Parcel hubs still sort bulky parcels by hand, because these don't fit their fixed sorters. Hub operators, who order from a catalogue, want a battery-driven parcel sorting robot that takes parcels at an infeed, drives them to floor chutes and discharges them to either side without help. It carries one large parcel, or two smaller ones for different chutes.

The robots run in a fenced area, in square cells of 1.3 m. At a crossing a robot changes direction by 90 degrees without reaching into the next cell. At the chutes, where a circle of 1.6 m is clear, the load may have to be turned as well. Position codes lie on the floor. Fuses and motor drives must be changed on site without lifting off whatever carries the load.

The maker sells 400 a year. The works cost aim is EUR 16,000, with at most EUR 60,000 for tools. It has a general machine, fabrication and assembly shop, and regular suppliers of castings, mouldings, extrusions, gears, printed parts, harnesses, boards and coatings.

| Need | Target or limit |
|---|---|
| Parcels (mm) | one 1000 x 750 x 600, 100 kg; or two 450 x 750 x 600, 50 kg each |
| Carrying surface, set by chutes | 540 mm high |
| Size | at most 1300 x 950 x 650 mm |
| Mass, empty | at most 270 kg |
| Travel | 2 m/s empty; 1.6 m/s loaded, reached at 0.5 m/s² |
| Quarter turn of the load | at most 1.5 s |
| Discharge speed | at least 1.7 m/s |
| Stop from full speed | at most 0.8 m |
| Floor | 4 mm lips, 8 mm hollows |
| Existing docks | contacts 50 mm apart, 212 mm high, 60 A |
| Run between charges | 3 h |
| Protection | IP54; gaps beside moving surfaces at most 5 mm (EN 619) |

---

**1. Forces before shapes**

I size the drive at the limits: 270 kg plus 100 kg of parcels. Accelerating 370 kg at 0.5 m/s² takes 185 N, and rolling at 2% takes 73 N. That makes 258 N, or 12.9 N m at each of two 200 mm wheels. The worst uneven load on the way is 50 kg at one end; at a chute it is 100 kg over a roller's axis.

**2. Two belts, not a tilting tray**

A tray 832 wide, tilted 30 degrees about its middle, drops its low edge by 416 x sin 30 = 208 mm. That is far below the 540 mm chute lip and almost on the base. Two parcels would also need two trays. Two cross belts keep the surface level and discharge separately, or run together under one large parcel.

Each belt is 474 wide and slides on a stainless bed. A gearless motor roller drives it at 550 rpm: 550/60 x π x 0.0685 = 1.97 m/s. With bed friction of 0.3, 50 kg needs 147 N x 0.034 m = 5 N m; the roller gives 8 rated and 20 peak. A guide under the belt runs in grooves in both rollers. The idler moves 10 out to tension the belt and 18 in to change it.

**3. The load keeps its heading**

Parcels 1000 long with 60 of play, between guards 30 thick, give a deck 1120 long. Parcels 750 wide, between roller axes 762 apart, make it 832 wide. Its diagonal is 1395, so a deck fixed to the base would leave its 1.3 m cell in every turn. I put it on a turntable over the axle's middle. The round-ended base, 930 over its safety edges, turns underneath while the deck stands still.

A slewing ring, 38 high with a 250 bore, leaves room for a slip ring in its middle, so rotation is endless. A central shaft on two bearings would take that space.

Deck and parcels have about 30 kg m² (deck mass estimated at 99 kg). Reaching 120 deg/s in 0.5 s takes 30 x 4.2 = 126 N m. A 1.27 N m servo through 25:1 and 126/21 teeth gives 165 rated after losses. A quarter turn takes 90/120 + 0.5 = 1.25 s. The 400 N m peak puts 67 N m on a gearbox rated at 85.

**4. Drive wheels that follow the floor**

Rigid wheels between four castors hang free over an 8 mm hollow. Springing the castors instead would let the deck dip under an uneven load, and chute height is fixed. So the swivel castors are unsprung, and each drive wheel trails on a sprung rocker with 10 mm of travel each way.

A 5.4 N/mm spring, squeezed by 69 and 310 from the pivot with the wheel at 170, puts 5.4 x 69 x 310/170 = 680 N on each tyre. The unit's own weight makes it about 790 N. The tyre loses 5.4 x (310/170)² = 18 N per mm, so 646 N remain in an 8 mm hollow. Spherical bearings carry the pivot, so weld distortion in the floor doesn't bind it.

Each wheel has the turntable's servo with a 15:1 wheel reducer: 18 N m rated, 54 peak. One servo type serves three axes.

**5. Sheet steel where loads run, formed plastic where they don't**

At 400 a year, large injection moulds would use up the tool budget. The frame is laser-cut S235: a 6.35 floor plate and side webs, with 3.04 wheel boxes and a tunnel that shut out road dirt. Tabs locate the webs for welding. The deck frame's holes for the belt modules are drilled after welding.

The hood is vacuum formed in ABS. Its top lies 9 below the deck, so a single hood could come off only with the deck lifted. I split it in two halves that slide out sideways. The end covers curve one way only and are bent from flat ABS over wooden forms.

**6. Electrics that face the mechanic**

Main fuses and contactors hang on the left side web; three drives and the power board, with the drives' fuses, on the right. One hood half off exposes the fuses and drives on its side; the rear cover still hides part of the contactors. Two more drives sit in the deck below their belts, under gasketed covers. They must move out behind the side panels, into sealed boxes that open from there; the room has to be worked out. The model that follows doesn't have these boxes, and they hold up its release.

Power, 24 V, CAN and the stop circuit cross the slip ring. The wheel motors' leads plug into sealed sockets under the floor, so a wheel unit drops out without threading a plug through a hole. The battery, 50.4 V and 38.5 Ah, slides out at the rear, but only after hood, rear cover and charge bracket are off. I accept that, since it charges in place.

**7. Stopping, and fingers**

At a friction of 0.6, both tyres would grip with 2 x 790 x 0.6 = 948 N. But braking pulls back on rockers that pivot 170 ahead of the axle and 54 up, which takes load off the tyres: 948 / (1 + 0.6 x 54/170) = 796 N. From 2 m/s, 235 kg stops in 0.59 m plus 0.04 m of reaction; 335 kg from 1.6 m/s needs 0.57 m. Each wheel needs 40 of its 54 N m for this. Stop buttons, safety edges and the front sensor act through a safety relay wired straight to the drives. A touched edge drops the spring brakes at once, but alone they give 2 x 2 N m x 15 / 0.1 m = 600 N, which stops 235 kg from 2 m/s in 0.82 m. So the motors brake too, as for a button, and the relay cuts their torque 1 s later: 0.63 m. With both tyres in 8 mm hollows, 2 x 646 x 0.6 / 1.19 = 651 N stretch every stop to 0.76 m, and the longest, with 335 kg, to 335 x 1.6 / 651 = 0.82 s. Springs 15 shorter would leave 500 N there, and 0.98 m. All this counts on the friction of 0.6, which has to be measured on a hub's floor. The springs also take load off the castors: with 100 kg over a roller's axis, all four stay down only if they carry 981 x 381/212 = 1763 N, and they carry 335 x 9.81 - 2 x 790 = 1706 N. So the far ones can just lift. Before release the castors must move out from 212 to beyond 239 from the middle: 981 x 381/1706 = 219, and the 20 by which their wheels can trail inward; how steady the deck then stands, also in a hard stop, has to be worked out and tested.

Guards rise 50 above the belts. A strip on each guard narrows the slot beside the belt from 11 to 3. A centre strip lies 1.1 below the belts, so a wide parcel rides on them and not on it. All three strips reach past a fully tensioned idler's axis, 381 + 10 = 391 from the middle. A centre strip 736 long would clear the rollers, but end 13 short of their axes and leave a gap of 13 there, so it is 790 long. The rollers, 494 long, would then rub under its edges, 40 from the middle, so the last 7 at each end are stepped down from 67 to 61 across. With their axes at 505 and the strip's underside at 537, that leaves 537 - 505 - 30.5 = 1.5, and the ends stay 3 from the conveyor sides.

Two gaps are still too wide. Each belt's guide, 6 wide in a groove of 8, lets the belt wander by 1, which opens the 5 beside the centre strip to 6; the strip must be at least 82 wide, not 80, and the slider beds, whose edges lie 41 from the middle, must be narrowed to clear it. The slot between the turning deck and the hood is 9, and needs a brush strip under the deck. None of these changes is in the model yet.

**8. Lifting for a tyre change**

Two eyes stand under the centre strip. With 270 kg and sling legs at 45 degrees, each is pulled sideways by 1324 N, 56 above its support. At 9.53 thick, 74,000 N mm on 515 mm³ would be 144 MPa. S355 breaks at 470, only 3.3 times as much, where lifting gear is given 4, so they are 12.7 thick: 74,000/914 = 81 MPa, which leaves 5.8 times. Blocks must hold the castors before anyone reaches under.

**Making**

- Steel and aluminium sheet: laser, bend, then tap in jigs; all but the stainless steel and most aluminium is coated.
- Wheel hubs: sand-cast iron, turned. Turntable disc: sand-cast A356, turned.
- Pinion: 16MnCr5, hobbed, case hardened, bore ground.
- Hood, belly pan, deck covers: vacuum formed ABS, routed. Steel sleeves take the screws' clamping force.
- Cross members and light bars: sawn from extrusions.
- Bought: servos, reducers, slewing and slip rings, motor rollers, belts, castors, tyres, battery, drives, safety relay and sensors.

**Assembly**

1. Weld and coat the frame; fit the floor sockets.
2. Lift in the wheel units from below; fit the castors.
3. Fit camera, control shelf, battery and charging block.
4. Bolt on the turntable and disc, then the two electrics plates, hood seat, seal plate and belly pan.
5. Bolt on the deck with its wired trays; lower the belt modules on.
6. Fit centre strip and guards, plug in the deck leads, close the side panels.
7. Fit end covers and bumpers, then drives and fuses from the sides, and the hood halves last.

**Check**

| Target | Verdict |
|---|---|
| Parcels | size met: 1044 clear between the guard strips, 762 between roller axes; 100 kg at discharge to be tested once the castors stand further out |
| Surface 540 | met, 540 |
| Size | met, 1170 x 852 x 590 with both idlers fully out; 930 wide with the base across the deck |
| Turning in a 1.3 m cell; 1.6 m circle | met, base 930; deck 1395 |
| Mass | met, 235 kg |
| Travel | speed 200 rpm x π x 0.2 = 2.09 m/s at the motors' 48 V, but 2 m/s isn't shown on a nearly empty pack, which gives less: the motors' speed at its cut-off voltage has to be worked out; acceleration to be tested, 12.9 of 18 N m |
| Quarter turn | to be tested, 1.25 s calculated |
| Discharge | belt speed met, 1.97 m/s; that of a 50 kg parcel as it leaves to be tested |
| Stop | to be tested by button, front sensor and touched safety edge: at a friction of 0.6, 0.63 m calculated, and 0.76 m with both tyres in 8 mm hollows |
| Hollows | met, 10 mm of travel |
| Lips | to be tested: the loaded leading castors carry about 850 N and need 850 x tan 30 = 491 N at a creep, of 796 N grip in reverse, where driving takes load off the tyres |
| Docks | position met, 50 apart and 212 high; heating at 60 A to be tested |
| 3 h run | to be tested; the pack allows at most 1940/3 = 647 W on average |
| IP54 | to be tested; the bumper bands only lap the covers, without a gasket |
| 5 mm gaps | missed: up to 4 outside and 6 inside as the belt wanders, and 9 under the turning deck; the strips do reach past a fully tensioned idler's axis |
| Service access | met for drives and fuses in the base; those on the deck are under covers beneath the belts, so missed there |
| Cost and tools | not costed: a priced parts list and tool list must be set against EUR 16,000 and 60,000 before release; formed and bent skins, laser-cut sheet and one servo type serve them |

design.py (build123d, millimetres) builds the pieces and their assembly, and ends with product, the parts list, where each made piece names the folder of its shop programs. Part 1 of 5:

FILE: design.py
"""Twin-belt parcel sorting robot: a differential-drive base, a turntable, and a deck with two cross belts."""
import functools
import math

from build123d import *


# Stock sheet and plate, clearance holes and coarse pitches
THIN, LIGHT, SHEET, WEB, PLATE, HEAVY, THICK = 1.52, 1.9, 3.04, 4.76, 6.35, 9.53, 12.7
CLEAR = {3: 3.4, 4: 4.5, 5: 5.5, 6: 6.6, 8: 9, 10: 11}
PITCH = {3: 0.5, 4: 0.7, 5: 0.8, 6: 1, 8: 1.25, 10: 1.5}
DOWEL_D, DOWEL_TIGHT, DOWEL_FREE, LEAD_IN = 8, 7.98, 8.03, 0.5
EDGE_BREAK = 0.3  # on cut edges that a hand meets; left undrawn on sheet and plate
SINK = {3: 6.9, 5: 11.3}  # countersinks for ISO 10642
CLINCH = {5: (6.4, 8.7, 2), 6: (8.7, 11, 4)}  # self-clinching nuts: hole, body, height
SEAL_HOLE, SEAL_SQUEEZE = 16, 0.7  # split cable seal; the camera's M12 plug passes its hole
SCREW_SLEEVES = {4: (4.8, 6.5, 10, 0.8), 5: (6, 8, 13, 1)}  # compression limiters in ABS: bore, body, flange and its thickness
LARGE, SMALL = 20, 16  # mounting threads of the panel sockets, which go in from behind, so that no plug has to pass a hole
SOCKETS = {LARGE: (16, 28, 24), SMALL: (12, 22, 20)}  # the plug's thread, the flange, the nut's flats
SOCKET_WASHER_T, SOCKET_WASHER_SQUEEZED = 1.5, 1.25  # rubber under the nuts on the deck covers, whose formed walls are uneven
SOCKET_NOSE, SOCKET_BACK, SOCKET_PLAY, SOCKET_NUT_H, PLUG_NOSE, PLUG_ELBOW, PLUG_TAIL = 14, 16, 0.5, 4, 7, 19, 30

# Skin of the base: a circle cut by two flats
SKIN_R, SKIN_Y, CORNER_R, SKIN_T = 454, 348, 32, 3
ROLL_GAP = 4  # straight run between two rolled radii
SEAM_X, SEAM_Z, SEAM_R, SEAM_GAP, FOAM_T = 255, 237, 15, 1.5, 2
COVER_TOP = SEAM_Z - SEAM_GAP
HOOD_TOP, HOOD_DRAFT, HOOD_OPENING = 328, 1, 368
SHOULDER_R, CROWN_R, SHOULDER_SLOPE = 45, 330, 25
SKIRT_SCREW_X, SKIRT_SCREW_Z, SKIRT_SLEEVE_L = 147, 127, 3.3
CENTRE_GAP, CENTRE_FOAM_T, SEAM_STRAP_W, SEAM_STRAP_FROM, SEAM_STRAP_BOND = 2.2, 3, 30, 207, 0.5  # between the hood's halves
LAP_GAP, LAP_W, LAP_Z, LAP_TOP, LAP_FOOT, LAP_LEG, LAP_TAB = 3, 12, 236, 261, 137.5, 32, (10.5, 15.5, 36)  # behind the seam of hood and end cover
LAP_FACE, RIM_FOAM_W, RIM_FOAM_SQUEEZE, RIM_BACK_SQUEEZE = -SKIN_T - LAP_GAP, 9, 0.5, 1
NOSE_SCREW_ANGLE, NOSE_SCREW_Z, NOSE_SLEEVE_L = 1.8, 253, 5.9  # a screw each side of the centre seam ties the halves to the lap
BAND_Z, BAND_H = 82, 33
BAND_MID, HOOD_FOOT = BAND_Z + BAND_H / 2, BAND_Z + BAND_H + SEAM_GAP
BAND_SCREW_X, PLUG_D = (40, 240), 12  # flush screws and a seam on each flat; the safety edge's M8 plug passes at the nose
EDGE_H, EDGE_T, EDGE_ANGLE, EDGE_TAPER = 18, 8, 48, 4
LAMP_FROM, LAMP_TO, LAMP_H, LENS_EAR = 19, 44, 12, 3
LENS_BACK, LENS_SLOT = 429, (435, 444)  # radii; the LED tape lies on the back of the slot and shines outward
LAMP_Z = COVER_TOP - LAMP_H
FRONT_WINDOW, REAR_WINDOW = (152, 48), (100, 82)
PAN_Z, PAN_R, PAN_Y, PAN_DRAFT = 28, 425, 327, 4  # belly pan in the shadow under the band
PAN_SCREW_R, PAN_SCREW_ANGLES, PAN_CASTOR_R, PAN_CAMERA_R = 438, (15, 42), 60, 72
PAN_WHEEL, PAN_WHEEL_AT = (230, 102), (25, 261)

# Chassis frame
FLOOR_Z = 76
FLOOR_TOP = FLOOR_Z + PLATE
RIM_TOP, RIM_IN = 135, SKIN_Y - SKIN_T - SHEET
SILL_Z, SILL_ANGLE = 108, 28  # the rim wall is lower at its end, where the battery slides out
FOAM_W, WALL_FOAM_SQUEEZE = 3, 0.5
WEB_Y, WEB_END, WEB_LOW, WEB_TOP, WEB_TOWER, WEB_FLANGE = 228, 380, 190, 232, 174, 96
WEB_IN, ROOF_Z = WEB_Y - PLATE, WEB_TOP - PLATE
PLATE_BEND, WEB_TAB_X, TAB, ARCH_R, ARCH_Z = 8, 320, 30, 68, 108
BOX_X, BOX_Y, TUNNEL_X, TUNNEL_TOP = 168, 319, 72, 196  # inside the wheel boxes and the motor tunnel, which keep the floor's dirt from the electrics
MOTOR_WELL, ROCKER_WELL, WHEEL_WELL_X, CAMERA_WELL = (56, 48, 185), (160, 249), 112, (85, 58)
CAMERA_SEAL_Z, FLOOR_SOCKET_X = 177, 150
PLATE_SCREW_X, PLATE_SCREW_Z = (186, 212), (146, 180)  # in the side webs, for the plates that carry the electrics
BRIDGE_X, BRIDGE_W, BRIDGE_TOP, BRIDGE_H = 345, 70, 184, 36

# Wheel units
WHEEL_D, WHEEL_W, TRACK, HUB_D, HUB_WEB = 200, 50, 560, 170, 9
AXLE_Z = WHEEL_D / 2
UNIT_Y = WEB_Y + 4
WHEEL_FACE = (TRACK + WHEEL_W) / 2 - UNIT_Y
OUTPUT_FACE = WHEEL_FACE - HUB_WEB
REDUCER_PILOT, REDUCER_PCD, REDUCER_FLANGE, REDUCER_BACK, WHEEL_RATIO = 94, 110, 10, 34, 15
SPIGOT_D, HUB_PCD = 32, 54
MOTOR_SQUARE, MOTOR_PILOT, MOTOR_PCD, MOTOR_SHAFT, MOTOR_FLANGE = 60, 50, 70, 14, 8  # 60 frame servo
BRAKE_AT, ENCODER_AT, MOTOR_L, GRUB_AT = 84, 116, 140, 17
OUTLETS = {"motor": (22, 14, 68, LARGE), "encoder": (16, 12, 128, SMALL)}  # of the servo's moulded-on leads: width, height, behind the face, size of the plug's socket

# Suspension: the frame stands on four rigid castors, and each drive wheel trails on a sprung rocker
CASTOR_X, CASTOR_Y, CASTOR_D, CASTOR_TRAIL, CASTOR_HOLES, CASTOR_PLATE = 280, 212, 60, 20, (60, 80), 4
PIVOT_X, PIVOT_Z, TRUNNION_D, TRUNNION_COLLAR, EYE_R = 170, 54, 26, (32, 4), 19
ROCKER_Y, ROCKER_R, ROCKER_TAIL, ROCKER_SWING = UNIT_Y + THICK / 2, 66, 22, 3.4  # the wheel rises and falls by 10
BLOCK, BLOCK_Y, BLOCK_SCREWS, BLOCK_DOWEL_X, BLOCK_SINK, BLOCK_DOWEL_DEPTH = (84, 20, 42), 50, 64, 20, (11, 8), 13
PIVOT_D, BUSH_D, BUSH_L, BALL_D, BALL_L = 17, 30, 10, 25, 14  # ISO 12240-1 E spherical plain bearing GE17: it tilts 10 degrees, so the blocks needn't line up
BUSH_SEAT, BUSH_SEAT_DEPTH, BUSH_PLAY = BUSH_D - 0.02, (BLOCK[1] + BUSH_L) / 2, 0.2
POST_X, POST_Y, POST_D, STEM_D, STEM_SLOT, STOP_WASHER = -140, 266, 20, 14, (22, 15), (10.5, 25, 4)
LUG_W, LUG_REACH, LUG_TOP = 44, 24, AXLE_Z
SPRING_D, SPRING_WIRE, SPRING_COILS, SPRING_FREE = 34, 4, 18, 195  # 5.4 N/mm: each tyre bears about 790 N, and 18 N less for each mm of hollow
SPRING_L = ROOF_Z - LUG_TOP
SWING = (PIVOT_X - POST_X + STOP_WASHER[1] / 2) * math.tan(math.radians(ROCKER_SWING))
POST_SHOULDER, POST_STEM = SPRING_L - SWING, SPRING_L + PLATE + SWING
POST_L = POST_STEM + 19

# Turntable
SUPPORT_TOP = WEB_TOP + HEAVY
SUPPORT_PLATE, SUPPORT_SCREW_X, SUPPORT_SCREW_Y = (300, 580), (40, 110), 268
MODULE, RING_TEETH, PINION_TEETH, BACKLASH = 3, 126, 21, 0.2
RING_BORE, RING_RACE, RING_H, RING_STEP, INNER_PCD, OUTER_PCD, RING_BOLTS = 250, 306, 30, 8, 272, 340, 12
RING_SLOT, RING_SLOT_DEPTH = 10, 16  # the dowel by the pinion sets the mesh; the far one stands in a radial slot, and only clocks the ring
RING_TOP = SUPPORT_TOP + RING_STEP + RING_H
PINION_ANGLE, PINION_W, PINION_BORE, PINION_LIFT = -20, 32, 20, 16.5
KEY_W, KEY_L, KEY_SEAT, KEYWAY_TO = 6, 25, 6.5, 12.8  # DIN 6885 A
PINION_R = MODULE * (RING_TEETH + PINION_TEETH) / 2
GEARBOX_PILOT, GEARBOX_PCD, GEARBOX_DROP, GEARBOX_NECK, GEARBOX_RATIO = 80, 100, 96, 68, 25
END_WASHER = (9, 28, 3)
SHROUD_IN, SHROUD_OUT, SHROUD_Y, SHROUD_H, SHROUD_GAP, SHROUD_FOOT, SHROUD_SCREW_AT = -34, 44, 55, 54, 8, 75, (-16, 67)
DISC_R, DISC_FLANGE, DISC_WALL_R, DISC_BOSS_D, DISC_BOSS_H, DECK_PCD = 183, 14, 156, 60, 16, 250
SLIP_D, SLIP_H, SLIP_PCD, SLIP_SHAFT, SLIP_PLAY = 78, 66, 92, 24, 2
FORK_R, FORK_Z, FORK_T, FORK_PIN_L, FORK_BUSH = 42, SLIP_H + 5, 4, 28, (14, 9)  # the slip ring's rotor floats: a pin in its fork turns it
HOME_ANGLE, HOME_D, HOME_L, HOME_GAP, HOME_MARK, HOME_MARK_POINT = 75, 8, 45, 1, (10, 6), 3  # the switch looks at a hole in the disc's rim, from the left side
HOME_R, HOME_H, HOME_W, HOME_FOOT, HOME_SCREWS = 203, RING_STEP + RING_H + DISC_FLANGE / 2, 36, 36, (22, 26)
HOOD_POST_X, HOOD_POST_Y, HOOD_POST_D = 128, 195, 20
HOOD_SEAT, SEAT_CORNER, SEAT_BORE, SEAT_PCD, SEAT_STANDOFF = (408, 450), 50, 336, 352, (4, 7.1, 10)
SEAT_Z = HOOD_TOP - SKIN_T - WEB
HOOD_POST_L = SEAT_Z - SUPPORT_TOP
SEAL_Z, SEAL_BORE, SEAL_LIP, SEAL_LIP_ANGLE, V_RING = SEAT_Z + SEAT_STANDOFF[2], 318, 10, 15, (6.5, 8)  # V-ring: depth and fitted width
ROOF_FOAM = (188, 196, 3.2)  # radii and thickness; the seal plate squeezes it by 30%

# Electrics in the base
BATTERY, BATTERY_X, STRAP_W, STRAP_SCREWS, STRAP_RECESS = (180, 340, 180), -295, 60, (30, 384), 2.5
BATTERY_LIFT, TRAY_TOP_W, TRAY_FEET = 28, 140, (162, 384)  # the pack stands above the sill, and slides straight out under the deck
BATTERY_Z, HANDLE, HANDLE_Y = FLOOR_TOP + BATTERY_LIFT, (90, 30, 8), 110
PAD, PAD_SQUEEZED = (50, 300, 5), 3.5
STRAP_H = BATTERY[2] + PAD_SQUEEZED
PLATE_FROM, POWER_PLATE_TO, POWER_PLATE_Z = WEB_TOWER + 3, 308, (98, 304)
FUSES_AT, DIODE_AT, CONTACTORS_AT = ((244, 287), (244, 253)), (258, 217), ((258, 124), (258, 174))
DRIVE_PLATE_X, DRIVE_PLATE_Z, DRIVE_LEG_Z, DRIVE_BAR_Z = (-302, 200), (89, 316), 134, SUPPORT_TOP + 4
POWER_BOARD_AT, DRIVES_Z, DRIVE_PITCH = (-246, 196), 281, 130
DRIVE_HOLES, DRIVE_H, FOOT_T = (44, 114), 55, 3
CONVERTER_AT, CHOPPER_AT = (278, -150), (278, -5)
CONVERTER_HOLES, CHOPPER_HOLES, CONTACTOR_HOLES, FUSE_HOLES, DIODE_HOLES, RELAY_HOLES = 92, 148, 66, 112, 78, 104
POWER_BOARD, IO_BOARD, BOARD_T, BOARD_CORNER, BOARD_INSET, STANDOFF_D, STANDOFF_H = (100, 210), (100, 80), 1.6, 3, 5, 4.2, 12
BRANCHES, BRANCH_PITCH = ("turntable", "right", "left", "belt 1", "belt 2", "chopper"), 28
POWER_SOCKETS = {"plus": (0, 88), "minus": (-28, 92), "precharge": (34, -86), "live": (39, -36), "dock": (26, -36), "logic": (32, 18), "control": (-14, -98), "charge": (-14, -90),
                 **{name: (-32, 62 - k * BRANCH_PITCH) for k, name in enumerate(BRANCHES)}}
BRANCH_FUSES, FUSE_PEG = {name: (-25, POWER_SOCKETS[name][1] + 12.5) for name in BRANCHES}, 2.4
IO_SOCKETS = {name: (-30 + 20 * (k % 4), 33 if k < 4 else -33) for k, name in enumerate(("bus in", "bus out", "in 1", "in 2", "in 3", "out 1", "out 2", "out 3"))}
SHELF_BACK, SHELF_NOSE, SHELF_Y, SHELF_SCREWS = 268, 440, 212, (34, 406)
SHELF_TOP = BRIDGE_TOP + WEB
CONTROLLER_AT, CONTROLLER_HOLES, CONTROLLER_H, ANTENNA_AT = (327, 128), (102, 100), 46, ((-25, -35), (-25, 35))
BASE_BOARD_AT, RELAY_X, SCANNER_X, SCANNER_HOLES = (326, -128), 293, 402, 110
CAMERA_TOP, CAMERA_SPAN, CAMERA_FEET, CAMERA_HOLES = 150, 38, (112, 28), 32
SCANNER = (FRONT_WINDOW[0] - 3.5, COVER_TOP - SHELF_TOP)
CHARGE_BLOCK, CHARGE_X = (REAR_WINDOW[0] - 2 * SEAM_GAP, REAR_WINDOW[1] - 1.3, 22), -429
CHARGE_Z = COVER_TOP - CHARGE_BLOCK[1] / 2
CONTACT, CONTACT_AT, CONTACT_SINK, CHARGE_ROW, CHARGE_SCREW_Y, SWITCH_D = (30, 34), (25, 17), 10, -22, 35, 19
CHARGE_FOOT_X, CHARGE_FOOT_Y = 26, 30
SLEEVE = (6.4, 10, CHARGE_BLOCK[2] - CONTACT_SINK)  # carries current and clamping force through the block

# Deck
DECK_Z, DECK_X, DECK_Y, DECK_LEAN, PANEL_TOP = 337, 560, 324, 30, 467
PANEL_SCREW_X, PANEL_SCREW_PAIR, PANEL_SCREW_Z = 520, 16, 432
PANEL_INNER_Y, PANEL_FOOT_Y = 200, 250
DISC_H = DECK_Z - RING_TOP
HUB_PLATE, TUBE, TUBE_Y = (340, 390), (30, 50, 4), 175
TUBE_Z = DECK_Z + PLATE
BULKHEAD_X, CENTRE_WEB_X, BULKHEAD_TOP, BULKHEAD_LEG, BULKHEAD_WINDOW_Z = 480, -48, 462, 70, 402
TRAY_X, TRAY, TRAY_SCREWS, TRAY_UNITS_Y = 325, (302, 380), (250, 2 * TUBE_Y), 62
COVER, COVER_T, COVER_R, COVER_DRAFT, COVER_BRIM, GASKET_SQUEEZED = (166, 266, 108), 2, 20, 3, 17, 1.4  # over each tray's electrics
# Sockets in each cover's end walls, reached with a side panel off: end, place across, size
COVER_SOCKETS = {"supply": (1, 0, LARGE), "motor": (1, -42, SMALL), "encoder": (1, 42, SMALL), "bus": (-1, -42, SMALL), "stop": (-1, 0, SMALL), "guard": (-1, 42, SMALL)}
COVER_SOCKET_Z = 80
EYE_W, EYE_T, EYE_HOLE, EYE_TOP = 34, THICK, 16, 535  # lifting eyes under the centre strip

# Belt modules
BELT_Z, BELT_W, BELT_T, BELT_X, DECK_W = 540, 474, 1.5, 282, 832
ROLLER_D, ROLLER_L = 67, 494
ROLLER_STEP = (61, 7)  # diameter and length of the rollers' ends, which pass under the centre strip
NOSE_R = ROLLER_D / 2 + BELT_T
ROLLER_Y, ROLLER_Z = DECK_W / 2 - NOSE_R, BELT_Z - NOSE_R
STRIP_W, STRIP_L, STRIP_T, STRIP_SCREW_Y = 80, 790, LIGHT, (100, 300)
SIDE_X, SIDE_NOSE, SIDE_SCREW_Y, SIDE_NOTCH = 250, 409, 250, 38
SIDE_MID = SIDE_X + THICK / 2
SIDE_TOP, SIDE_FOOT = NOSE_R - SHEET, BULKHEAD_TOP - ROLLER_Z
STRIP_TOP = ROLLER_Z + SIDE_TOP + STRIP_T  # lower than the belts, so that they carry a parcel that spans both
STRIP_HOLE = 4.5  # wide enough for the countersink to leave a land
FLATS, MOTOR_SLOT, SLOT_R = 12, 16.2, 3
TAKE_UP, IDLER_SLACK = 10, 18  # the idler's travel outward from the belt at 0.3% stretch, and inward for changing it
GUIDE, GROOVE = (6, 3.1, 4), (8, 4.4, 5)  # K6 guide under the belt, and its groove: widths and depth
BED_W, BED_Y, BED_LIP, BED_SCREWS = 482, 330, 19, 160
BED_X = (BED_W + GROOVE[0]) / 4
BED_SCREW_X = [side * BED_X + k * BED_SCREWS / 2 for side in (1, -1) for k in (1, -1)]
MEMBER, MEMBER_PORTS, MEMBER_THREAD = (20, 44), 26, 18
MEMBER_Y, MEMBER_Z = BED_Y - THIN - MEMBER[0] / 2, ROLLER_D / 2 - THIN - MEMBER[1] / 2
MEMBER_ROWS = [k * MEMBER_Y / 2 for k in range(-2, 3)]
IDLER_WALL, CROWN, CROWN_L, CAP_D, CAP_L, CAP_LIP = 8, 0.3, 90, 55, 18, 3
BEARING, IDLER_SHAFT_D, IDLER_SHAFT_END, END_FLOAT = (15, 35, 11), 20, 262, 0.4  # 6202-2RS C3
BEARING_X = ROLLER_L / 2 - CAP_LIP - BEARING[2]

# Guards
GUARD_T, GUARD_TOP, GUARD_TOP_Y, GUARD_FOOT_Y, LEDGE_Y, LEDGE_SCREW_Y = 30, 590, 344, 376, 391, 385
LINER_Z = ROLLER_Z + SIDE_TOP
GUARD_FLANGE_Y, GUARD_SCREW_X, GUARD_SCREW_Y = 195, 541, (-150, 0, 150)
BAR_L, BAR_W, BAR_H = 544, 18, 14
BEAM_Y, BEAM_W, BEAM_SCREW_X, BEAM_SCREWS = 305, 20, -8, 12
NIP_STRIP, NIP_MITRE = (8, 3, 794), 30  # leaves 3 to the belt's edge, and reaches past a fully tensioned idler's axis (EN 619: 5 at most)
LINER_LEADS, GROMMET_HOLE = (-280, -260, 280), 8
BUTTON_Y, BUTTON_Z, BUTTON_D, STOP_OUT = 25, 389, 22, 25  # IEC 60947-5-1 buttons in 22.5 holes
BUTTON_PLATE = (120, 64)
PARCELS = ((280, 260, 110), (270, 260, 170))

X, Y, Z = Vector(1, 0, 0), Vector(0, 1, 0), Vector(0, 0, 1)
BOTH = (1, -1)
LOW = (Align.CENTER, Align.CENTER, Align.MIN)
HIGH = (Align.CENTER, Align.CENTER, Align.MAX)


def polar(r, angle):
    return r * math.cos(math.radians(angle)), r * math.sin(math.radians(angle))


def ring_of(pcd, count, start=0):
    return [polar(pcd / 2, start + 360 * k / count) for k in range(count)]


def grid(dx, dy, x=0, y=0):
    """The corners of a rectangle about x, y; two points if one side is 0."""
    return list(dict.fromkeys((x + i * dx / 2, y + j * dy / 2) for i in BOTH for j in BOTH))


def facing(point, way):
    return Plane(tuple(point), z_dir=tuple(way)).location


def at_nose(r):
    """Where the safety edge's lead enters."""
    return Plane((r, 0, BAND_MID), x_dir=Y, z_dir=X).location


def slope(z, inset=0):
    """y and z on the deck's leaning side, so far inside its skin."""
    lean = math.radians(DECK_LEAN)
    return DECK_Y - inset / math.cos(lean) + (z - DECK_Z) * math.tan(lean), z


def board_holes(size, x=0, y=0):
    """At the corners, and halfway along a long board."""
    across, along = (side - 2 * BOARD_INSET for side in size)
    return grid(across, along, x, y) + (grid(across, 0, x, y) if along > 150 else [])


def on_slope(x, inset=0, side=1):
    """The seat of a panel screw."""
    y, z = slope(PANEL_SCREW_Z)
    out = Vector(0, side * math.cos(math.radians(DECK_LEAN)), -math.sin(math.radians(DECK_LEAN)))
    return facing(Vector(x, side * y, z) - out * inset, out)


PINION_AT = polar(PINION_R, PINION_ANGLE)
WEB_TAB_SLOTS = grid(2 * WEB_TAB_X, 2 * WEB_Y - PLATE)
CASTOR_SCREWS = [p for at in grid(2 * CASTOR_X, 2 * CASTOR_Y) for p in grid(*CASTOR_HOLES, *at)]
PAN_SCREWS = [polar(PAN_SCREW_R, end + side * a) for end in (0, 180) for side in BOTH for a in PAN_SCREW_ANGLES]
BLOCKS_AT = [(PIVOT_X, side * ROCKER_Y + k * BLOCK_Y) for side in BOTH for k in BOTH]
BLOCK_SCREW_POINTS = [p for at in BLOCKS_AT for p in grid(BLOCK_SCREWS, 0, *at)]
BLOCK_DOWELS = [(x + k * BLOCK_DOWEL_X, y) for (x, y), k in zip(BLOCKS_AT, 2 * BOTH)]
FLOOR_SOCKETS = {size: grid(0, 2 * (UNIT_Y - REDUCER_BACK - back), FLOOR_SOCKET_X) for *_, back, size in OUTLETS.values()}
SUPPORT_SCREWS = [p for x in SUPPORT_SCREW_X for p in grid(2 * x, 2 * SUPPORT_SCREW_Y)]
GEARBOX_SCREWS = [(PINION_AT[0] + x, PINION_AT[1] + y) for x, y in ring_of(GEARBOX_PCD, 4, 45)]
SHROUD_SCREWS = grid(0, 2 * SHROUD_SCREW_AT[1], SHROUD_SCREW_AT[0])
HOOD_POSTS, SEAL_SCREWS = grid(2 * HOOD_POST_X, 2 * HOOD_POST_Y), ring_of(SEAT_PCD, 8, 22.5)
HOME_SCREW_POINTS = grid(0, HOME_SCREWS[0], HOME_R + HOME_SCREWS[1])
INNER_BOLTS, OUTER_BOLTS, RING_DOWELS = ring_of(INNER_PCD, RING_BOLTS, 15), ring_of(OUTER_PCD, RING_BOLTS), ring_of(INNER_PCD, 2)
DECK_BOLTS, DECK_DOWEL = ring_of(DECK_PCD, 6), polar(DECK_PCD / 2, 30)
MEMBER_SCREWS = [p for y in MEMBER_ROWS for p in grid(0, MEMBER_PORTS, y, MEMBER_Z)]
FLOOR_SCREW_POINTS = [*grid(0, CONVERTER_HOLES, *CONVERTER_AT), *grid(0, CHOPPER_HOLES, *CHOPPER_AT)]
POWER_SCREW_POINTS = [p for pitch, places in ((CONTACTOR_HOLES, CONTACTORS_AT), (FUSE_HOLES, FUSES_AT), (DIODE_HOLES, [DIODE_AT])) for at in places for p in grid(pitch, 0, *at)]
POWER_PLATE_SCREWS = [(x, z) for x in PLATE_SCREW_X for z in PLATE_SCREW_Z]
DRIVE_PLATE_SCREWS = [(end * PLATE_SCREW_X[0], z) for end in BOTH for z in PLATE_SCREW_Z]
DRIVES_AT = [(k * DRIVE_PITCH, DRIVES_Z) for k in (-1, 0, 1)]
SHELF_SCREW_POINTS = [*grid(*CONTROLLER_HOLES, *CONTROLLER_AT), *grid(0, RELAY_HOLES, RELAY_X), *grid(0, SCANNER_HOLES, SCANNER_X)]


# Features that several pieces share
def holes(plane, points, d, depth):
    """Holes into the part being built, from the plane inward."""
    with Locations(*(plane.location * Pos(*p) for p in points)):
        Hole(d / 2, depth)


def holes_at(places, d, depth):
    with Locations(*(place * Pos(0, 0, 1) for place in places)):
        Hole(d / 2, depth + 1)


def level(z):
    return Plane.XY.offset(z)


def under(z):
    """Looks down from z, with x as it is and y reversed."""
    return Plane((0, 0, z), x_dir=X, z_dir=-Z)


def holes_up(z, points, d, depth):
    holes(under(z), [(x, -y) for x, y in points], d, depth)


def lead_in(part, d, mouths=1):
    """Chamfers the lower mouth of the bore of that diameter, or both."""
    chamfer(part.edges().filter_by(GeomType.CIRCLE).filter_by(lambda e: abs(2 * e.radius - d) < 0.01).sort_by(Axis.Z)[:mouths], LEAD_IN)


def turned(*points):
    """Half section (radius, z) for a revolve about Z."""
    with BuildSketch(Plane.XZ) as section:
        Polygon(*points, align=None)
    return section.sketch


def mirrored(half):
    return [*half, *((r, -z) for r, z in half[::-1])]


def strip(points, t, r):
    """Section of bent sheet: t thick on the left of the points, with inside radius r."""
    line = [Vector(*p) for p in points]
    ways = [(b - a).normalized() for a, b in zip(line, line[1:])]
    left = [Z.cross(w) for w in (ways[0], *ways, ways[-1])]
    other = [p + (a + b) * t / (1 + a.dot(b)) for p, a, b in zip(line, left, left[1:])]
    with BuildSketch() as section:
        Polygon(*line, *other[::-1], align=None)
        for k in range(1, len(line) - 1):
            outer, inner = (line[k], other[k]) if ways[k - 1].cross(ways[k]).Z > 0 else (other[k], line[k])
            fillet(section.vertices().sort_by_distance(outer)[0], r + t)
            fillet(section.vertices().sort_by_distance(inner)[0], r)
    return section.sketch


def flange(a, b, out, up, t, leg):
    """A square flange on the part being built; a to b is its outer corner, and its radius is t."""
    a, b = Vector(*a), Vector(*b)
    section = Plane(a, x_dir=out, z_dir=out.cross(up)) * strip([(-2 * t - 1, 0), (0, 0), (0, leg)], t, t)
    extrude(section, amount=(b - a).length, dir=(b - a).normalized())


def plan(offset):
    """The base's outline, so far outside the covers."""
    corner = Vector(math.sqrt((SKIN_R - CORNER_R) ** 2 + ROLL_GAP**2 - (SKIN_Y - CORNER_R) ** 2), SKIN_Y - CORNER_R)
    angle = math.degrees(math.atan2(corner.Y, corner.X) - math.atan2(ROLL_GAP, SKIN_R - CORNER_R))
    with BuildSketch() as outline:
        with BuildLine():
            for end in (0, 180):
                bow = CenterArc((0, 0), SKIN_R + offset, end - angle, 2 * angle)
                for side in BOTH:
                    centre = Vector(corner.X, side * corner.Y).rotate(Axis.Z, end)
                    bend = CenterArc(centre, CORNER_R + offset, end + side * angle, side * (90 - angle))
                    Line(bow @ (side > 0), bend @ 0)
                    if end == 0:
                        Line(bend @ 1, (-(bend @ 1).X, (bend @ 1).Y))
        make_face()
    return outline.sketch


def hoop(offset, t):
    with BuildSketch() as wall:
        add(plan(offset + t))
        add(plan(offset), mode=Mode.SUBTRACT)
    return wall.sketch


def sector(inner, outer, start, end):
    with BuildSketch() as wedge:
        with BuildLine():
            near, far = CenterArc((0, 0), inner, start, end - start), CenterArc((0, 0), outer, start, end - start)
            Line(near @ 0, far @ 0)
            Line(near @ 1, far @ 1)
        make_face()
    return wedge.sketch


def lobe(r, *corners):
    """A circle about the origin, faired by tangents into the corners, which run anticlockwise round it."""
    touch = lambda p, side: polar(r, math.degrees(math.atan2(p[1], p[0]) + side * math.acos(r / math.hypot(*p))))
    with BuildSketch() as outline:
        Circle(r)
        Polygon((0, 0), touch(corners[0], -1), *corners, touch(corners[-1], 1), align=None)
    return outline.sketch


def spur(teeth):
    """Involute outline, 20 degrees, with a tooth on +x."""
    pitch = MODULE * teeth / 2
    base, root, tip = pitch * math.cos(math.radians(20)), pitch - 1.25 * MODULE, pitch + MODULE
    involute = lambda r: math.tan(a := math.acos(min(base / r, 1))) - a
    half = lambda r: math.degrees((math.pi * MODULE - BACKLASH) / 4 / pitch + involute(pitch) - involute(r))
    start = max(base, root)
    radii = [start + (tip - start) * k / 4 for k in range(5)] if base > root else [root, pitch, tip]
    edges = []
    for k in range(teeth):
        at, following = 360 * k / teeth, 360 * (k + 1) / teeth
        for side in BOTH:
            flank = [polar(r, at + side * half(r)) for r in radii]
            edges += [Edge.make_three_point_arc(*flank[i : i + 3]) for i in range(0, len(radii) - 1, 2)]
            edges += [Edge.make_line(polar(root, at + side * half(root)), flank[0])] if base > root else []
        edges.append(Edge.make_three_point_arc(polar(tip, at - half(tip)), polar(tip, at), polar(tip, at + half(tip))))
        edges.append(Edge.make_three_point_arc(polar(root, at + half(root)), polar(root, (at + following) / 2), polar(root, following - half(root))))
    return Face(Wire(edges))


# Skin of the base
def hood_centres():
    """Of the crown's and the shoulder's arcs: radius and height."""
    shoulder_slope, draft = math.radians(SHOULDER_SLOPE), math.radians(HOOD_DRAFT)
    shoulder_z = HOOD_TOP - CROWN_R + (CROWN_R - SHOULDER_R) * math.cos(shoulder_slope)
    shoulder_r = SKIN_R - (shoulder_z - SEAM_Z) * math.tan(draft) - SHOULDER_R / math.cos(draft)
    return (shoulder_r - (CROWN_R - SHOULDER_R) * math.sin(shoulder_slope), HOOD_TOP - CROWN_R), (shoulder_r, shoulder_z)


@functools.cache
def hood_body(inset, foot):
    """The hood as a solid, so far inside its skin: a dome cut by two drafted flats."""
    (crown_at, shoulder_at), lean = hood_centres(), math.tan(math.radians(HOOD_DRAFT))
    half = lambda z: SKIN_Y - inset + (RIM_TOP - z) * lean
    with BuildPart() as dome:
        with BuildSketch(Plane.XZ):
            with BuildLine():
                crown = CenterArc(crown_at, CROWN_R - inset, 90, -SHOULDER_SLOPE)
                shoulder = CenterArc(shoulder_at, SHOULDER_R - inset, 90 - SHOULDER_SLOPE, SHOULDER_SLOPE + HOOD_DRAFT - 90)
                wall = shoulder @ 1
                Polyline(wall, (wall.X + (wall.Y - foot) * lean, foot), (0, foot), (0, HOOD_TOP - inset), crown @ 0)
            make_face()
        revolve(axis=Axis.Z)
        with BuildSketch(Plane.YZ):
            Polygon((-half(0), 0), (half(0), 0), (half(400), 400), (-half(400), 400), align=None)
        extrude(amount=500, both=True, mode=Mode.INTERSECT)
        flats = [f for f in dome.faces().filter_by(GeomType.PLANE) if abs(f.normal_at().Y) > 0.9]
        fillet([e for f in flats for e in f.edges() if e.center().Z > foot + 1], CORNER_R - inset)
    return dome.part


def skirt_seats():
    """Under the flanges of the sleeves in the hood's tongues; the sleeves stand on the rim wall."""
    return [facing((x, side * (SKIN_Y - SKIN_T + SKIRT_SLEEVE_L), SKIRT_SCREW_Z), side * Y) for side in BOTH for x in (SKIRT_SCREW_X, -SKIRT_SCREW_X)]


def nose_seats(offset, angles=(NOSE_SCREW_ANGLE, -NOSE_SCREW_ANGLE)):
    """So far outside the cover lap's face."""
    return [facing((*polar(SKIN_R + LAP_FACE + offset, angle), NOSE_SCREW_Z), (*polar(1, angle), 0)) for angle in angles]


HOOD_NOSES = nose_seats(NOSE_SLEEVE_L, (NOSE_SCREW_ANGLE, 180 - NOSE_SCREW_ANGLE))


def hood_side(grown=0):
    """The hood's outline from the side: a tongue between the end covers."""
    with BuildSketch(Plane.XZ) as outline:
        with Locations((0, HOOD_FOOT - grown)):
            Rectangle(2 * SKIN_R + 10, HOOD_TOP, align=(Align.CENTER, Align.MIN))
        with Locations(*grid(2 * SEAM_X + 300, 0, 0, SEAM_Z - 100)):
            RectangleRounded(300 - 2 * grown, 200 - 2 * grown, SEAM_R - grown, mode=Mode.SUBTRACT)
    return outline.sketch


def hood_shell():
    foot = HOOD_FOOT - 2 * FOAM_T
    return hood_body(0, foot) - hood_body(SKIN_T, foot - 1)


def make_hood():
    """One of two like halves, which slide out sideways under the deck."""
    shell = hood_shell()
    with BuildPart() as hood:
        add(shell)
        extrude(hood_side(), amount=400, both=True, mode=Mode.INTERSECT)
        holes(level(HOOD_TOP), [(0, 0)], HOOD_OPENING, 2 * SKIN_T)
        holes_at([*skirt_seats(), *HOOD_NOSES], SCREW_SLEEVES[5][1], 2 * SKIN_T)
        split(bisect_by=Plane.ZX.offset(CENTRE_GAP / 2))
    return hood.part


def make_seam_foam():
    """On one end of each half; the other half squeezes it by a good quarter."""
    shell = hood_shell()
    with BuildPart() as foam:
        with Locations((HOOD_OPENING / 2, CENTRE_GAP / 2, SEAM_Z)):
            Box(SKIN_R, CENTRE_FOAM_T, HOOD_TOP, align=(Align.MIN, Align.MAX, Align.MIN))
        add(shell, mode=Mode.INTERSECT)
    return foam.part


def make_seam_strap():
    """Cemented under the same end as the foam, it laps the other half and drains the seam outward"""
    (x, z), crown, shoulder = hood_centres()[0], SHOULDER_SLOPE - 1, 48
    with BuildPart() as strap:
        with BuildSketch(Plane.XZ):
            with BuildLine():
                ends = []
                for inset in (SKIN_T, 2 * SKIN_T):
                    top = Line((SEAM_STRAP_FROM, HOOD_TOP - inset), (x - SEAM_STRAP_BOND, HOOD_TOP - inset))
                    bow = CenterArc((x - SEAM_STRAP_BOND, z), CROWN_R - inset, 90, -crown)
                    run = PolarLine(bow @ 1, ROLL_GAP, -crown)
                    bend = JernArc(run @ 1, run % 1, SHOULDER_R - inset, -shoulder)
                    ends.append((top @ 0, PolarLine(bend @ 1, ROLL_GAP, -crown - shoulder) @ 1))
                for pair in zip(*ends):
                    Line(*pair)
            make_face()
        extrude(amount=SEAM_STRAP_W / 2, both=True)
    return strap.part


def make_roof_foam():
    """Round the opening in each half; its ends meet those of the other half's."""
    inner, outer, thickness = ROOF_FOAM
    with BuildPart() as foam:
        extrude(level(HOOD_TOP) * sector(inner, outer, -0.1, 180.1), amount=thickness, dir=Z)
    return foam.part


LAP_FROM, LAP_TAB_ANGLE = SEAM_X - LAP_W, (LAP_TAB[0] + LAP_TAB[1]) / 2


def make_cover_lap():
    """Taped inside an end cover by two legs and two tabs, it stands behind the hood's edge"""
    face, (near, far, drop) = SKIN_R + LAP_FACE, LAP_TAB
    with BuildPart() as lap:
        extrude(level(LAP_FOOT) * hoop(LAP_FACE - LIGHT, LIGHT), amount=LAP_TOP - LAP_FOOT, dir=Z)
        split(bisect_by=Plane.YZ.offset(LAP_FROM))
        with Locations((LAP_FROM + LAP_LEG, 0, LAP_Z)):
            Box(SKIN_R, 2 * SKIN_R, LAP_Z, align=(Align.MIN, Align.CENTER, Align.MAX), mode=Mode.SUBTRACT)
        for start in (near, -far):
            extrude(level(LAP_Z) * sector(face - LIGHT, face, start, start + far - near), amount=drop, dir=-Z)
        holes_at(nose_seats(0), CLINCH[5][0], 2 * LIGHT)
    return lap.part


def make_tab_tape():
    half = (LAP_TAB[1] - LAP_TAB[0]) / 2
    with BuildPart() as tape:
        extrude(level(LAP_Z - LAP_TAB[2]) * sector(SKIN_R + LAP_FACE, SKIN_R - SKIN_T, -half, half), amount=LAP_TAB[2] - 2, dir=Z)
    return tape.part


LEG_TAPE = (16, LAP_GAP, 82)


def make_leg_tape():
    with BuildPart() as tape:
        Box(*LEG_TAPE, align=LOW)
    return tape.part


def make_rim_foam():
    """A T-section on the cover lap, as fitted: its stem lies in the seam."""
    inside, foot = hood_body(SKIN_T - RIM_BACK_SQUEEZE, HOOD_FOOT), RIM_TOP + FOAM_T - RIM_FOAM_SQUEEZE
    with BuildPart() as room:
        extrude(hood_side(-RIM_FOAM_SQUEEZE / 2), amount=400, both=True)
        add(inside, mode=Mode.SUBTRACT)
    with BuildPart() as foam:
        extrude(level(foot) * hoop(LAP_FACE, LAP_GAP + FOAM_T), amount=LAP_TOP - foot, dir=Z)
        split(bisect_by=Plane.YZ)
        extrude(hood_side(SEAM_GAP + RIM_FOAM_SQUEEZE / 2), amount=400, both=True, mode=Mode.INTERSECT)
        extrude(hood_side(-RIM_FOAM_W), amount=400, both=True, mode=Mode.SUBTRACT)
        add(room.part, mode=Mode.SUBTRACT)
    return foam.part


def make_window_foam(width, height):
    """Round the sides and foot of what looks through a cover's window."""
    with BuildPart() as foam:
        extrude(level(COVER_TOP) * sector(SKIN_R - 8, SKIN_R, -LAMP_FROM, LAMP_FROM), amount=height + FOAM_T, dir=-Z)
        with Locations((SKIN_R, 0, COVER_TOP + 1)):
            Box(50, width + 2 * FOAM_T, 2 * height, align=HIGH, mode=Mode.INTERSECT)
            Box(50, width, height + 1, align=HIGH, mode=Mode.SUBTRACT)
    return foam.part


def band_seats(offset):
    return [facing((x, side * (SKIN_Y + offset), BAND_MID), side * Y) for side in BOTH for x in BAND_SCREW_X]


def end_cover(window):
    top, opening = COVER_TOP, math.degrees(math.asin(window[0] / 2 / SKIN_R))
    with BuildPart() as cover:
        extrude(level(BAND_Z) * hoop(-SKIN_T, SKIN_T), amount=top - BAND_Z, dir=Z)
        with BuildSketch(Plane.XZ):
            with Locations((SEAM_X + SEAM_GAP + 150, top - 100)):
                RectangleRounded(300, 200, SEAM_R - SEAM_GAP)
            with Locations((SEAM_GAP / 2, BAND_Z + BAND_H)):
                Rectangle(SEAM_X + 10, 2 * BAND_H, align=(Align.MIN, Align.MAX))  # tails behind the band
        extrude(amount=400, both=True, mode=Mode.INTERSECT)
        extrude(level(top) * sector(400, 500, -opening, opening), amount=window[1], dir=-Z, mode=Mode.SUBTRACT)
        for start in (LAMP_FROM, -LAMP_TO):
            extrude(level(top) * sector(400, 500, start, start + LAMP_TO - LAMP_FROM), amount=LAMP_H, dir=-Z, mode=Mode.SUBTRACT)
        holes_at(band_seats(0), CLEAR[5] + 1, 2 * SKIN_T)
        holes_at([at_nose(SKIN_R)], PLUG_D, 2 * SKIN_T)
    return cover.part


def make_front_cover():
    return end_cover(FRONT_WINDOW)


def make_rear_cover():
    return end_cover(REAR_WINDOW)


def make_lamp_lens():
    half = (LAMP_TO - LAMP_FROM) / 2
    with BuildPart() as lens:
        with BuildSketch():
            add(sector(LENS_BACK, SKIN_R + 1, 0.05 - half, half - 0.05))
            add(sector(LENS_BACK, SKIN_R - SKIN_T, -half - LENS_EAR, half + LENS_EAR))  # ears bonded behind the cover
            add(sector(*LENS_SLOT, -half - LENS_EAR / 3, half + LENS_EAR / 3), mode=Mode.SUBTRACT)
        extrude(amount=LAMP_H, dir=Z)
    return lens.part


def make_lamp_tape():
    half = (LAMP_TO - LAMP_FROM) / 2
    with BuildPart() as tape:
        extrude(level(1) * sector(LENS_SLOT[0], LENS_SLOT[0] + 2, -half, half), amount=LAMP_H - 2, dir=Z)
    return tape.part


def make_bumper_band():
    """The front or the rear half, which comes off with its own safety edge."""
    with BuildPart() as band:
        with BuildSketch(level(BAND_Z)):
            add(hoop(0, SHEET))
            split(bisect_by=Plane.YZ.offset(SEAM_GAP / 2))
        extrude(amount=BAND_H, dir=Z)
        with Locations(*band_seats(SHEET)):
            CounterSinkHole(CLEAR[5] / 2, SINK[5] / 2, 2 * SHEET, counter_sink_angle=90)
        holes_at([at_nose(SKIN_R + SHEET)], PLUG_D, 2 * SHEET)
    return band.part


def make_safety_edge():
    back, hollow = SKIN_R + SHEET, EDGE_ANGLE - EDGE_TAPER
    with BuildPart() as edge:
        with BuildSketch(Plane.XZ.rotated((0, 0, -EDGE_ANGLE))) as section:
            with Locations((back, 0)):
                Rectangle(EDGE_T, EDGE_H, align=(Align.MIN, Align.CENTER))
            fillet(section.vertices().group_by(Axis.X)[-1], EDGE_T / 2)
        revolve(axis=Axis.Z, revolution_arc=2 * EDGE_ANGLE)
        extrude(sector(back - 1, back + 3, -hollow, hollow), amount=EDGE_H / 2 - 3.5, both=True, mode=Mode.SUBTRACT)
        holes_at([at_nose(back + 2)], PLUG_D + 2.5, 3)
        for end in BOTH:
            with BuildSketch():
                Polygon(polar(back + EDGE_T + 1, end * hollow), polar(back + 1, end * (EDGE_ANGLE + 0.3)), polar(back + 2 * EDGE_T, end * (EDGE_ANGLE + 0.3)), align=None)
            extrude(amount=EDGE_H, both=True, mode=Mode.SUBTRACT)
    return edge.part


@functools.cache
def pan_body(inset):
    """The belly pan as a solid under a slab, so far inside its skin."""
    lean, foot, brim = math.tan(math.radians(PAN_DRAFT)), PAN_Z + inset, FLOOR_Z - SKIN_T + inset
    at = lambda size, z: size - inset - (FLOOR_Z - z) * lean
    with BuildPart() as tub:
        revolve(turned((0, foot), (at(PAN_R, foot), foot), (at(PAN_R, brim), brim), (0, brim)), Axis.Z)
        with BuildSketch(Plane.YZ):
            Polygon((-at(PAN_Y, 0), 0), (at(PAN_Y, 0), 0), (at(PAN_Y, 100), 100), (-at(PAN_Y, 100), 100), align=None)
        extrude(amount=500, both=True, mode=Mode.INTERSECT)
        fillet([e for e in tub.edges() if foot + 1 < e.center().Z < brim - 1 and abs(e.center().Y) > 300], CORNER_R - inset)
        fillet(tub.faces().sort_by(Axis.Z)[0].edges(), 8 - inset)
        with Locations((0, 0, brim)):
            Box(2 * SKIN_R + 10, 2 * SKIN_Y + 10, 10, align=LOW)
        fillet([e for e in tub.edges() if abs(e.center().Z - brim) < 0.01 and abs(e.center().X) < SKIN_R and abs(e.center().Y) < SKIN_Y], 3 + inset)
    return tub.part


def pan_openings():
    with BuildSketch() as openings:
        with Locations(*grid(0, 2 * PAN_WHEEL_AT[1], PAN_WHEEL_AT[0])):
            RectangleRounded(*PAN_WHEEL, 10)
        with Locations(*grid(2 * CASTOR_X, 2 * CASTOR_Y)):
            Circle(PAN_CASTOR_R)
        Circle(PAN_CAMERA_R)
    return openings.sketch


def make_belly_pan():
    outer, inner = pan_body(0), pan_body(SKIN_T)
    with BuildPart() as pan:
        add(outer)
        add(inner, mode=Mode.SUBTRACT)
        extrude(plan(-2 * SKIN_T), amount=100, dir=Z, mode=Mode.INTERSECT)
        extrude(level(PAN_Z - 1) * pan_openings(), amount=SKIN_T + 2, dir=Z, mode=Mode.SUBTRACT)
        holes(level(FLOOR_Z), PAN_SCREWS, SCREW_SLEEVES[5][1], SKIN_T)
    return pan.part


# Chassis frame: laser-cut and MIG welded, the rim wall from inside, and all round at the wheel boxes and the tunnel
def make_floor_plate():
    (motor_x, motor_from, motor_to), (rocker_x, rocker_y), web = MOTOR_WELL, ROCKER_WELL, WEB_Y - 0.5
    motor = [(motor_x, motor_from), (motor_x, motor_to), (ARCH_R, motor_to), (ARCH_R, web)]
    wheel = [(rocker_x, web), (rocker_x, rocker_y), (WHEEL_WELL_X, rocker_y), (WHEEL_WELL_X, BOX_Y - 1), (2 - BOX_X, BOX_Y - 1), (2 - BOX_X, web)]
    with BuildPart() as floor:
        with BuildSketch():
            add(plan(-SKIN_T))
            with BuildSketch(mode=Mode.SUBTRACT) as wells:
                Polygon(*motor, *wheel, *((-x, y) for x, y in motor[::-1]), align=None)
                mirror(about=Plane.XZ)
                Rectangle(*CAMERA_WELL)
                fillet(wells.vertices(), 3)
            with Locations(*WEB_TAB_SLOTS):
                Rectangle(TAB + 0.4, PLATE + 0.4, mode=Mode.SUBTRACT)
        extrude(amount=PLATE, dir=Z)
        holes(level(PLATE), [*CASTOR_SCREWS, *BLOCK_SCREW_POINTS], 6, PLATE)
        holes(level(PLATE), BLOCK_DOWELS, DOWEL_FREE, PLATE)
        holes(level(PLATE), [*PAN_SCREWS, *grid(*CAMERA_FEET), *grid(*TRAY_FEET, BATTERY_X)], 5, PLATE)
        holes(level(PLATE), grid(0, 2 * CHARGE_FOOT_Y, CHARGE_X + CHARGE_FOOT_X), 5, PLATE)
        holes(level(PLATE), FLOOR_SCREW_POINTS, 4, PLATE)
        for size, points in FLOOR_SOCKETS.items():
            holes(level(PLATE), points, size + SOCKET_PLAY, PLATE)
    return floor.part


RIM_NUTS = [facing((x, side * RIM_IN, z), -side * Y) for side in BOTH for x, z in [*((x, BAND_MID) for x in BAND_SCREW_X), (SKIRT_SCREW_X, SKIRT_SCREW_Z)]]


def make_rim_wall():
    with BuildPart() as wall:
        extrude(level(FLOOR_TOP) * hoop(-SKIN_T - SHEET, SHEET), amount=RIM_TOP - FLOOR_TOP, dir=Z)
        split(bisect_by=Plane.YZ)
        extrude(level(SILL_Z) * sector(400, 500, -SILL_ANGLE, SILL_ANGLE), amount=RIM_TOP, dir=Z, mode=Mode.SUBTRACT)
        holes_at([at_nose(SKIN_R - SKIN_T)], PLUG_D, 2 * SHEET)
        holes_at(RIM_NUTS, CLINCH[5][0], 2 * SHEET)
    return wall.part

def make_wall_foam():
    """Along the rim wall's top edge; the end cover and the hood's tongues squeeze it."""
    sill = SILL_ANGLE - math.degrees(FOAM_T / SKIN_R)
    with BuildPart() as foam:
        extrude(level(SILL_Z) * hoop(WALL_FOAM_SQUEEZE - SKIN_T - FOAM_W, FOAM_W), amount=RIM_TOP + FOAM_T - SILL_Z, dir=Z)
        split(bisect_by=Plane.YZ)
        extrude(level(SILL_Z + FOAM_T) * sector(300, 500, -sill, sill), amount=RIM_TOP, dir=Z, mode=Mode.SUBTRACT)
        for start in (SILL_ANGLE, -SILL_ANGLE - 90):
            extrude(level(RIM_TOP) * sector(300, 500, start, start + 90), amount=RIM_TOP, dir=-Z, mode=Mode.SUBTRACT)
    return foam.part


def make_side_web():
    """Its outer face lies on y = 0, and its flange roofs the wheel box."""
    with BuildPart() as web:
        extrude(Plane.YZ * strip([(WEB_FLANGE, WEB_TOP), (-PLATE, WEB_TOP), (-PLATE, WEB_LOW)], PLATE, PLATE_BEND), amount=WEB_TOWER, both=True)
        with BuildSketch(Plane.XZ) as outline:
            with Locations((0, FLOOR_TOP)):
                Rectangle(2 * WEB_END, WEB_LOW - FLOOR_TOP, align=(Align.CENTER, Align.MIN))
            fillet(outline.vertices().group_by(Axis.Y)[-1], 4)
            with Locations(*grid(2 * WEB_TAB_X, 0, 0, FLOOR_TOP)):
                Rectangle(TAB, 10)
            with Locations((0, ARCH_Z - 50)):
                SlotCenterToCenter(100, 2 * ARCH_R, rotation=90, mode=Mode.SUBTRACT)
            with Locations(*grid(560, 0, 0, 132)):
                SlotOverall(100, 44, mode=Mode.SUBTRACT)
        extrude(amount=PLATE)
        holes(level(WEB_TOP), grid(2 * POST_X, 0, 0, POST_Y - WEB_Y), CLEAR[8], PLATE)  # the turntable's support covers the spare one
        holes(level(WEB_TOP), [(x, y - WEB_Y) for x, y in SUPPORT_SCREWS if y > 0], 6, PLATE)
        holes_at([facing((-x, 0, z), Y) for x, z in {*POWER_PLATE_SCREWS, *DRIVE_PLATE_SCREWS}], 5, PLATE)
    return web.part


def make_wheel_box():
    with BuildPart() as box:
        extrude(level(FLOOR_TOP) * strip([(-BOX_X, WEB_Y), (-BOX_X, BOX_Y), (BOX_X, BOX_Y), (BOX_X, WEB_Y)], SHEET, SHEET), amount=ROOF_Z - FLOOR_TOP, dir=Z)
        fillet(box.edges().filter_by(Axis.X).group_by(Axis.Y)[0].group_by(Axis.Z)[-1], PLATE_BEND)
    return box.part


CAMERA_SEAL = facing((TUNNEL_X + SHEET, 0, CAMERA_SEAL_Z), X)


def make_motor_tunnel():
    """Ties the side webs together, over both wheel motors and the camera."""
    hoop_line = [(-TUNNEL_X, FLOOR_TOP), (-TUNNEL_X, TUNNEL_TOP), (TUNNEL_X, TUNNEL_TOP), (TUNNEL_X, FLOOR_TOP)]
    with BuildPart() as tunnel:
        extrude(Plane.XZ * strip(hoop_line, SHEET, SHEET), amount=WEB_IN, both=True)
        holes_at([CAMERA_SEAL], SEAL_HOLE, SHEET + 1)
    return tunnel.part


def make_shelf_bridge():
    half = BRIDGE_W / 2
    with BuildPart() as bridge:
        extrude(Plane.XZ * strip([(half, -BRIDGE_H), (half, 0), (-half, 0), (-half, -BRIDGE_H)], WEB, WEB), amount=WEB_IN, both=True)
        holes(level(0), grid(*SHELF_SCREWS), 4, WEB)
    return bridge.part


# Suspension
REDUCER_SCREWS, ROCKER_EYE = ring_of(REDUCER_PCD, 6), (PIVOT_X, PIVOT_Z - AXLE_Z)


def make_rocker():
    """It lies flat: x forward and y up from the axle. The same plate serves both sides."""
    (x, y), tail, seat = ROCKER_EYE, POST_X - LUG_W / 2, LUG_TOP - PLATE - AXLE_Z
    with BuildPart() as rocker:
        with BuildSketch():
            add(lobe(ROCKER_R, (x, y - EYE_R), (x, y + EYE_R), (x - EYE_R, y + EYE_R)))
            add(lobe(ROCKER_R, (tail + LUG_W + 8, seat), (tail, seat), (tail, seat - ROCKER_TAIL)))
            with Locations(ROCKER_EYE):
                Circle(EYE_R)
        extrude(amount=THICK / 2, both=True)
        holes(level(THICK / 2), [(0, 0)], REDUCER_PILOT, THICK)
        lead_in(rocker, REDUCER_PILOT, 2)
        holes(level(THICK / 2), REDUCER_SCREWS, 6, THICK)
        holes(level(THICK / 2), [ROCKER_EYE], TRUNNION_D + 0.05, THICK)
    return rocker.part


def make_spring_lug():
    """Its origin is on the limiter post, and y points outward."""
    with BuildPart() as lug:
        with BuildSketch() as outline:
            with Locations((0, LUG_REACH)):
                Rectangle(LUG_W, POST_Y - UNIT_Y + LUG_REACH, align=(Align.CENTER, Align.MAX))
            fillet(outline.vertices().group_by(Axis.Y)[-1], 8)
            SlotOverall(*STEM_SLOT, mode=Mode.SUBTRACT)
        extrude(amount=-PLATE)
    return lug.part


def make_pivot_block():
    """It hangs under the floor, which is z = 0; the bearing's seat opens toward the rocker, on -y."""
    face, centre = Plane.XZ.offset(BLOCK[1] / 2), [(0, PIVOT_Z - FLOOR_Z)]
    with BuildPart() as block:
        Box(*BLOCK, align=HIGH)
        holes(face, centre, BALL_D, BLOCK[1])
        holes(face, centre, BUSH_SEAT, BUSH_SEAT_DEPTH)
        chamfer(block.edges().filter_by(GeomType.CIRCLE).sort_by(Axis.Y)[0], LEAD_IN)
        holes(level(0), grid(BLOCK_SCREWS, 0), CLEAR[6], BLOCK[2])
        holes_up(-BLOCK[2], grid(BLOCK_SCREWS, 0), *BLOCK_SINK)
        holes(level(0), [(BLOCK_DOWEL_X, 0)], DOWEL_TIGHT, BLOCK_DOWEL_DEPTH)
    return block.part


def make_pivot_bush():
    """The bearing's outer ring, with its PTFE liner and two seals."""
    with BuildPart() as bush:
        Cylinder(BUSH_D / 2, BUSH_L)
        chamfer(bush.edges().filter_by(GeomType.CIRCLE), 0.3)
        Sphere(BALL_D / 2 + 0.03, mode=Mode.SUBTRACT)
    return bush.part


def make_pivot_ball():
    with BuildPart() as ball:
        Sphere(BALL_D / 2)
        Cylinder(BALL_D, BALL_L, mode=Mode.INTERSECT)
        Hole(PIVOT_D / 2)
    return ball.part


PIN_END, PIN_SHOULDER, JOURNAL_R = BLOCK_Y + BALL_L / 2 + 1, BLOCK_Y - BALL_L / 2 - BUSH_PLAY, PIVOT_D / 2 - 0.01
PIN_OUTSIDE = [(JOURNAL_R - 1, PIN_END), (JOURNAL_R, PIN_END - 1), (JOURNAL_R, PIN_SHOULDER), (10.3, PIN_SHOULDER), (TRUNNION_D / 2, PIN_SHOULDER - 1.5)]


def make_pivot_pin():
    """Welded through the rocker's eye, with a journal on each side; its collar squares it to the plate."""
    with BuildPart() as pin:
        revolve(turned(*mirrored([*PIN_OUTSIDE[::-1], (0, PIN_END)])), Axis.Z)
        with Locations((0, 0, THICK / 2)):
            Cylinder(TRUNNION_COLLAR[0] / 2, TRUNNION_COLLAR[1], align=LOW)
    return pin.part


POST_OUTSIDE = [(4, POST_L), (5, POST_L - 1), (5, POST_STEM), (STEM_D / 2, POST_STEM), (STEM_D / 2, POST_SHOULDER), (POST_D / 2, POST_SHOULDER), (POST_D / 2, 0)]
POST_RELIEF, POST_THREAD = (7.8, 2.5), 16


def make_limiter_post():
    with BuildPart() as post:
        revolve(turned((0, POST_L), *POST_OUTSIDE, (0, 0)), Axis.Z)
        revolve(turned((POST_RELIEF[0] / 2, POST_STEM), (6, POST_STEM), (6, POST_STEM + POST_RELIEF[1]), (POST_RELIEF[0] / 2, POST_STEM + POST_RELIEF[1])), Axis.Z, mode=Mode.SUBTRACT)
        holes_up(0, [(0, 0)], 8, POST_THREAD)
    return post.part


def make_rocker_spring():
    with BuildPart() as spring:
        Cylinder(SPRING_D / 2, SPRING_L, align=LOW)
        Hole(SPRING_D / 2 - SPRING_WIRE)
    return spring.part


def make_castor_plate():
    with BuildPart() as plate:
        with BuildSketch():
            RectangleRounded(CASTOR_HOLES[0] + 20, CASTOR_HOLES[1] + 20, 10)
        extrude(amount=-CASTOR_PLATE)
        Cylinder(32, 10, align=HIGH)
        Cylinder(8, 14, align=HIGH)
        holes(level(0), grid(*CASTOR_HOLES), CLEAR[6], CASTOR_PLATE)
    return plate.part


def make_castor_fork():
    axle = (-CASTOR_TRAIL, CASTOR_D / 2 - FLOOR_Z)
    with BuildPart() as fork:
        with Locations((0, 0, -10.1)):
            Cylinder(34, 5, align=HIGH)
        extrude(Plane.XZ * Pos(*axle) * lobe(13, (42, 32), (-8, 32)), amount=7, both=True)
        holes(level(-10), [(0, 0)], 16.1, 4.1)
        holes(Plane.XZ.offset(7), [axle], 12.1, 14)
    return fork.part


def make_castor_wheel():
    r = CASTOR_D / 2
    tread = [(6, 7.5), (r - 2, 7.5), (r, 9.5), (r, 26), (r - 2, 28), (0, 28)]
    with BuildPart() as wheel:
        revolve(turned(*tread, *((x, -z) for x, z in tread[::-1])), Axis.Z)
    return wheel.part


# Servo motor, the same on both wheels and the turntable; its face is z = 0
MOTOR_SCREWS = ring_of(MOTOR_PCD, 4, 45)


def motor_section():
    with BuildSketch() as section:
        Rectangle(MOTOR_SQUARE, MOTOR_SQUARE)
        with Locations(*grid(MOTOR_SQUARE, MOTOR_SQUARE)):
            Circle(13, mode=Mode.SUBTRACT)
    return section.sketch


def socket(place, width, depth, height):
    """A keyed socket whose mouth is at the place."""
    with Locations(place):
        Box(width, depth, height, align=HIGH)
        with Locations((0, depth / 2, 0)):
            Box(3, 2, height, align=HIGH)


def outlet(name):
    """The hood that a moulded-on lead leaves by, to either side."""
    width, height, back, _ = OUTLETS[name]
    with Locations((0, MOTOR_SQUARE / 2, -back)):
        Box(width, height, width - 2, align=(Align.CENTER, Align.MIN, Align.CENTER))


def make_servo_stator():
    with BuildPart() as stator:
        with BuildSketch():
            RectangleRounded(MOTOR_SQUARE, MOTOR_SQUARE, 4)
        extrude(amount=-MOTOR_FLANGE)
        extrude(motor_section(), amount=BRAKE_AT, dir=-Z)
        Cylinder(MOTOR_PILOT / 2 - 0.02, 3, align=LOW)
        outlet("motor")
        holes(level(3), [(0, 0)], MOTOR_SHAFT + 0.1, BRAKE_AT + 3)
        holes(level(-14), [(0, 0)], 33, 62)
        holes(level(0), MOTOR_SCREWS, CLEAR[5], MOTOR_FLANGE)
    return stator.part


def make_servo_brake():
    with BuildPart() as brake:
        extrude(level(-BRAKE_AT) * motor_section(), amount=ENCODER_AT - BRAKE_AT, dir=-Z)
        holes(level(-BRAKE_AT), [(0, 0)], 46, 10)
        holes(level(-BRAKE_AT), [(0, 0)], 16, ENCODER_AT - BRAKE_AT)
    return brake.part
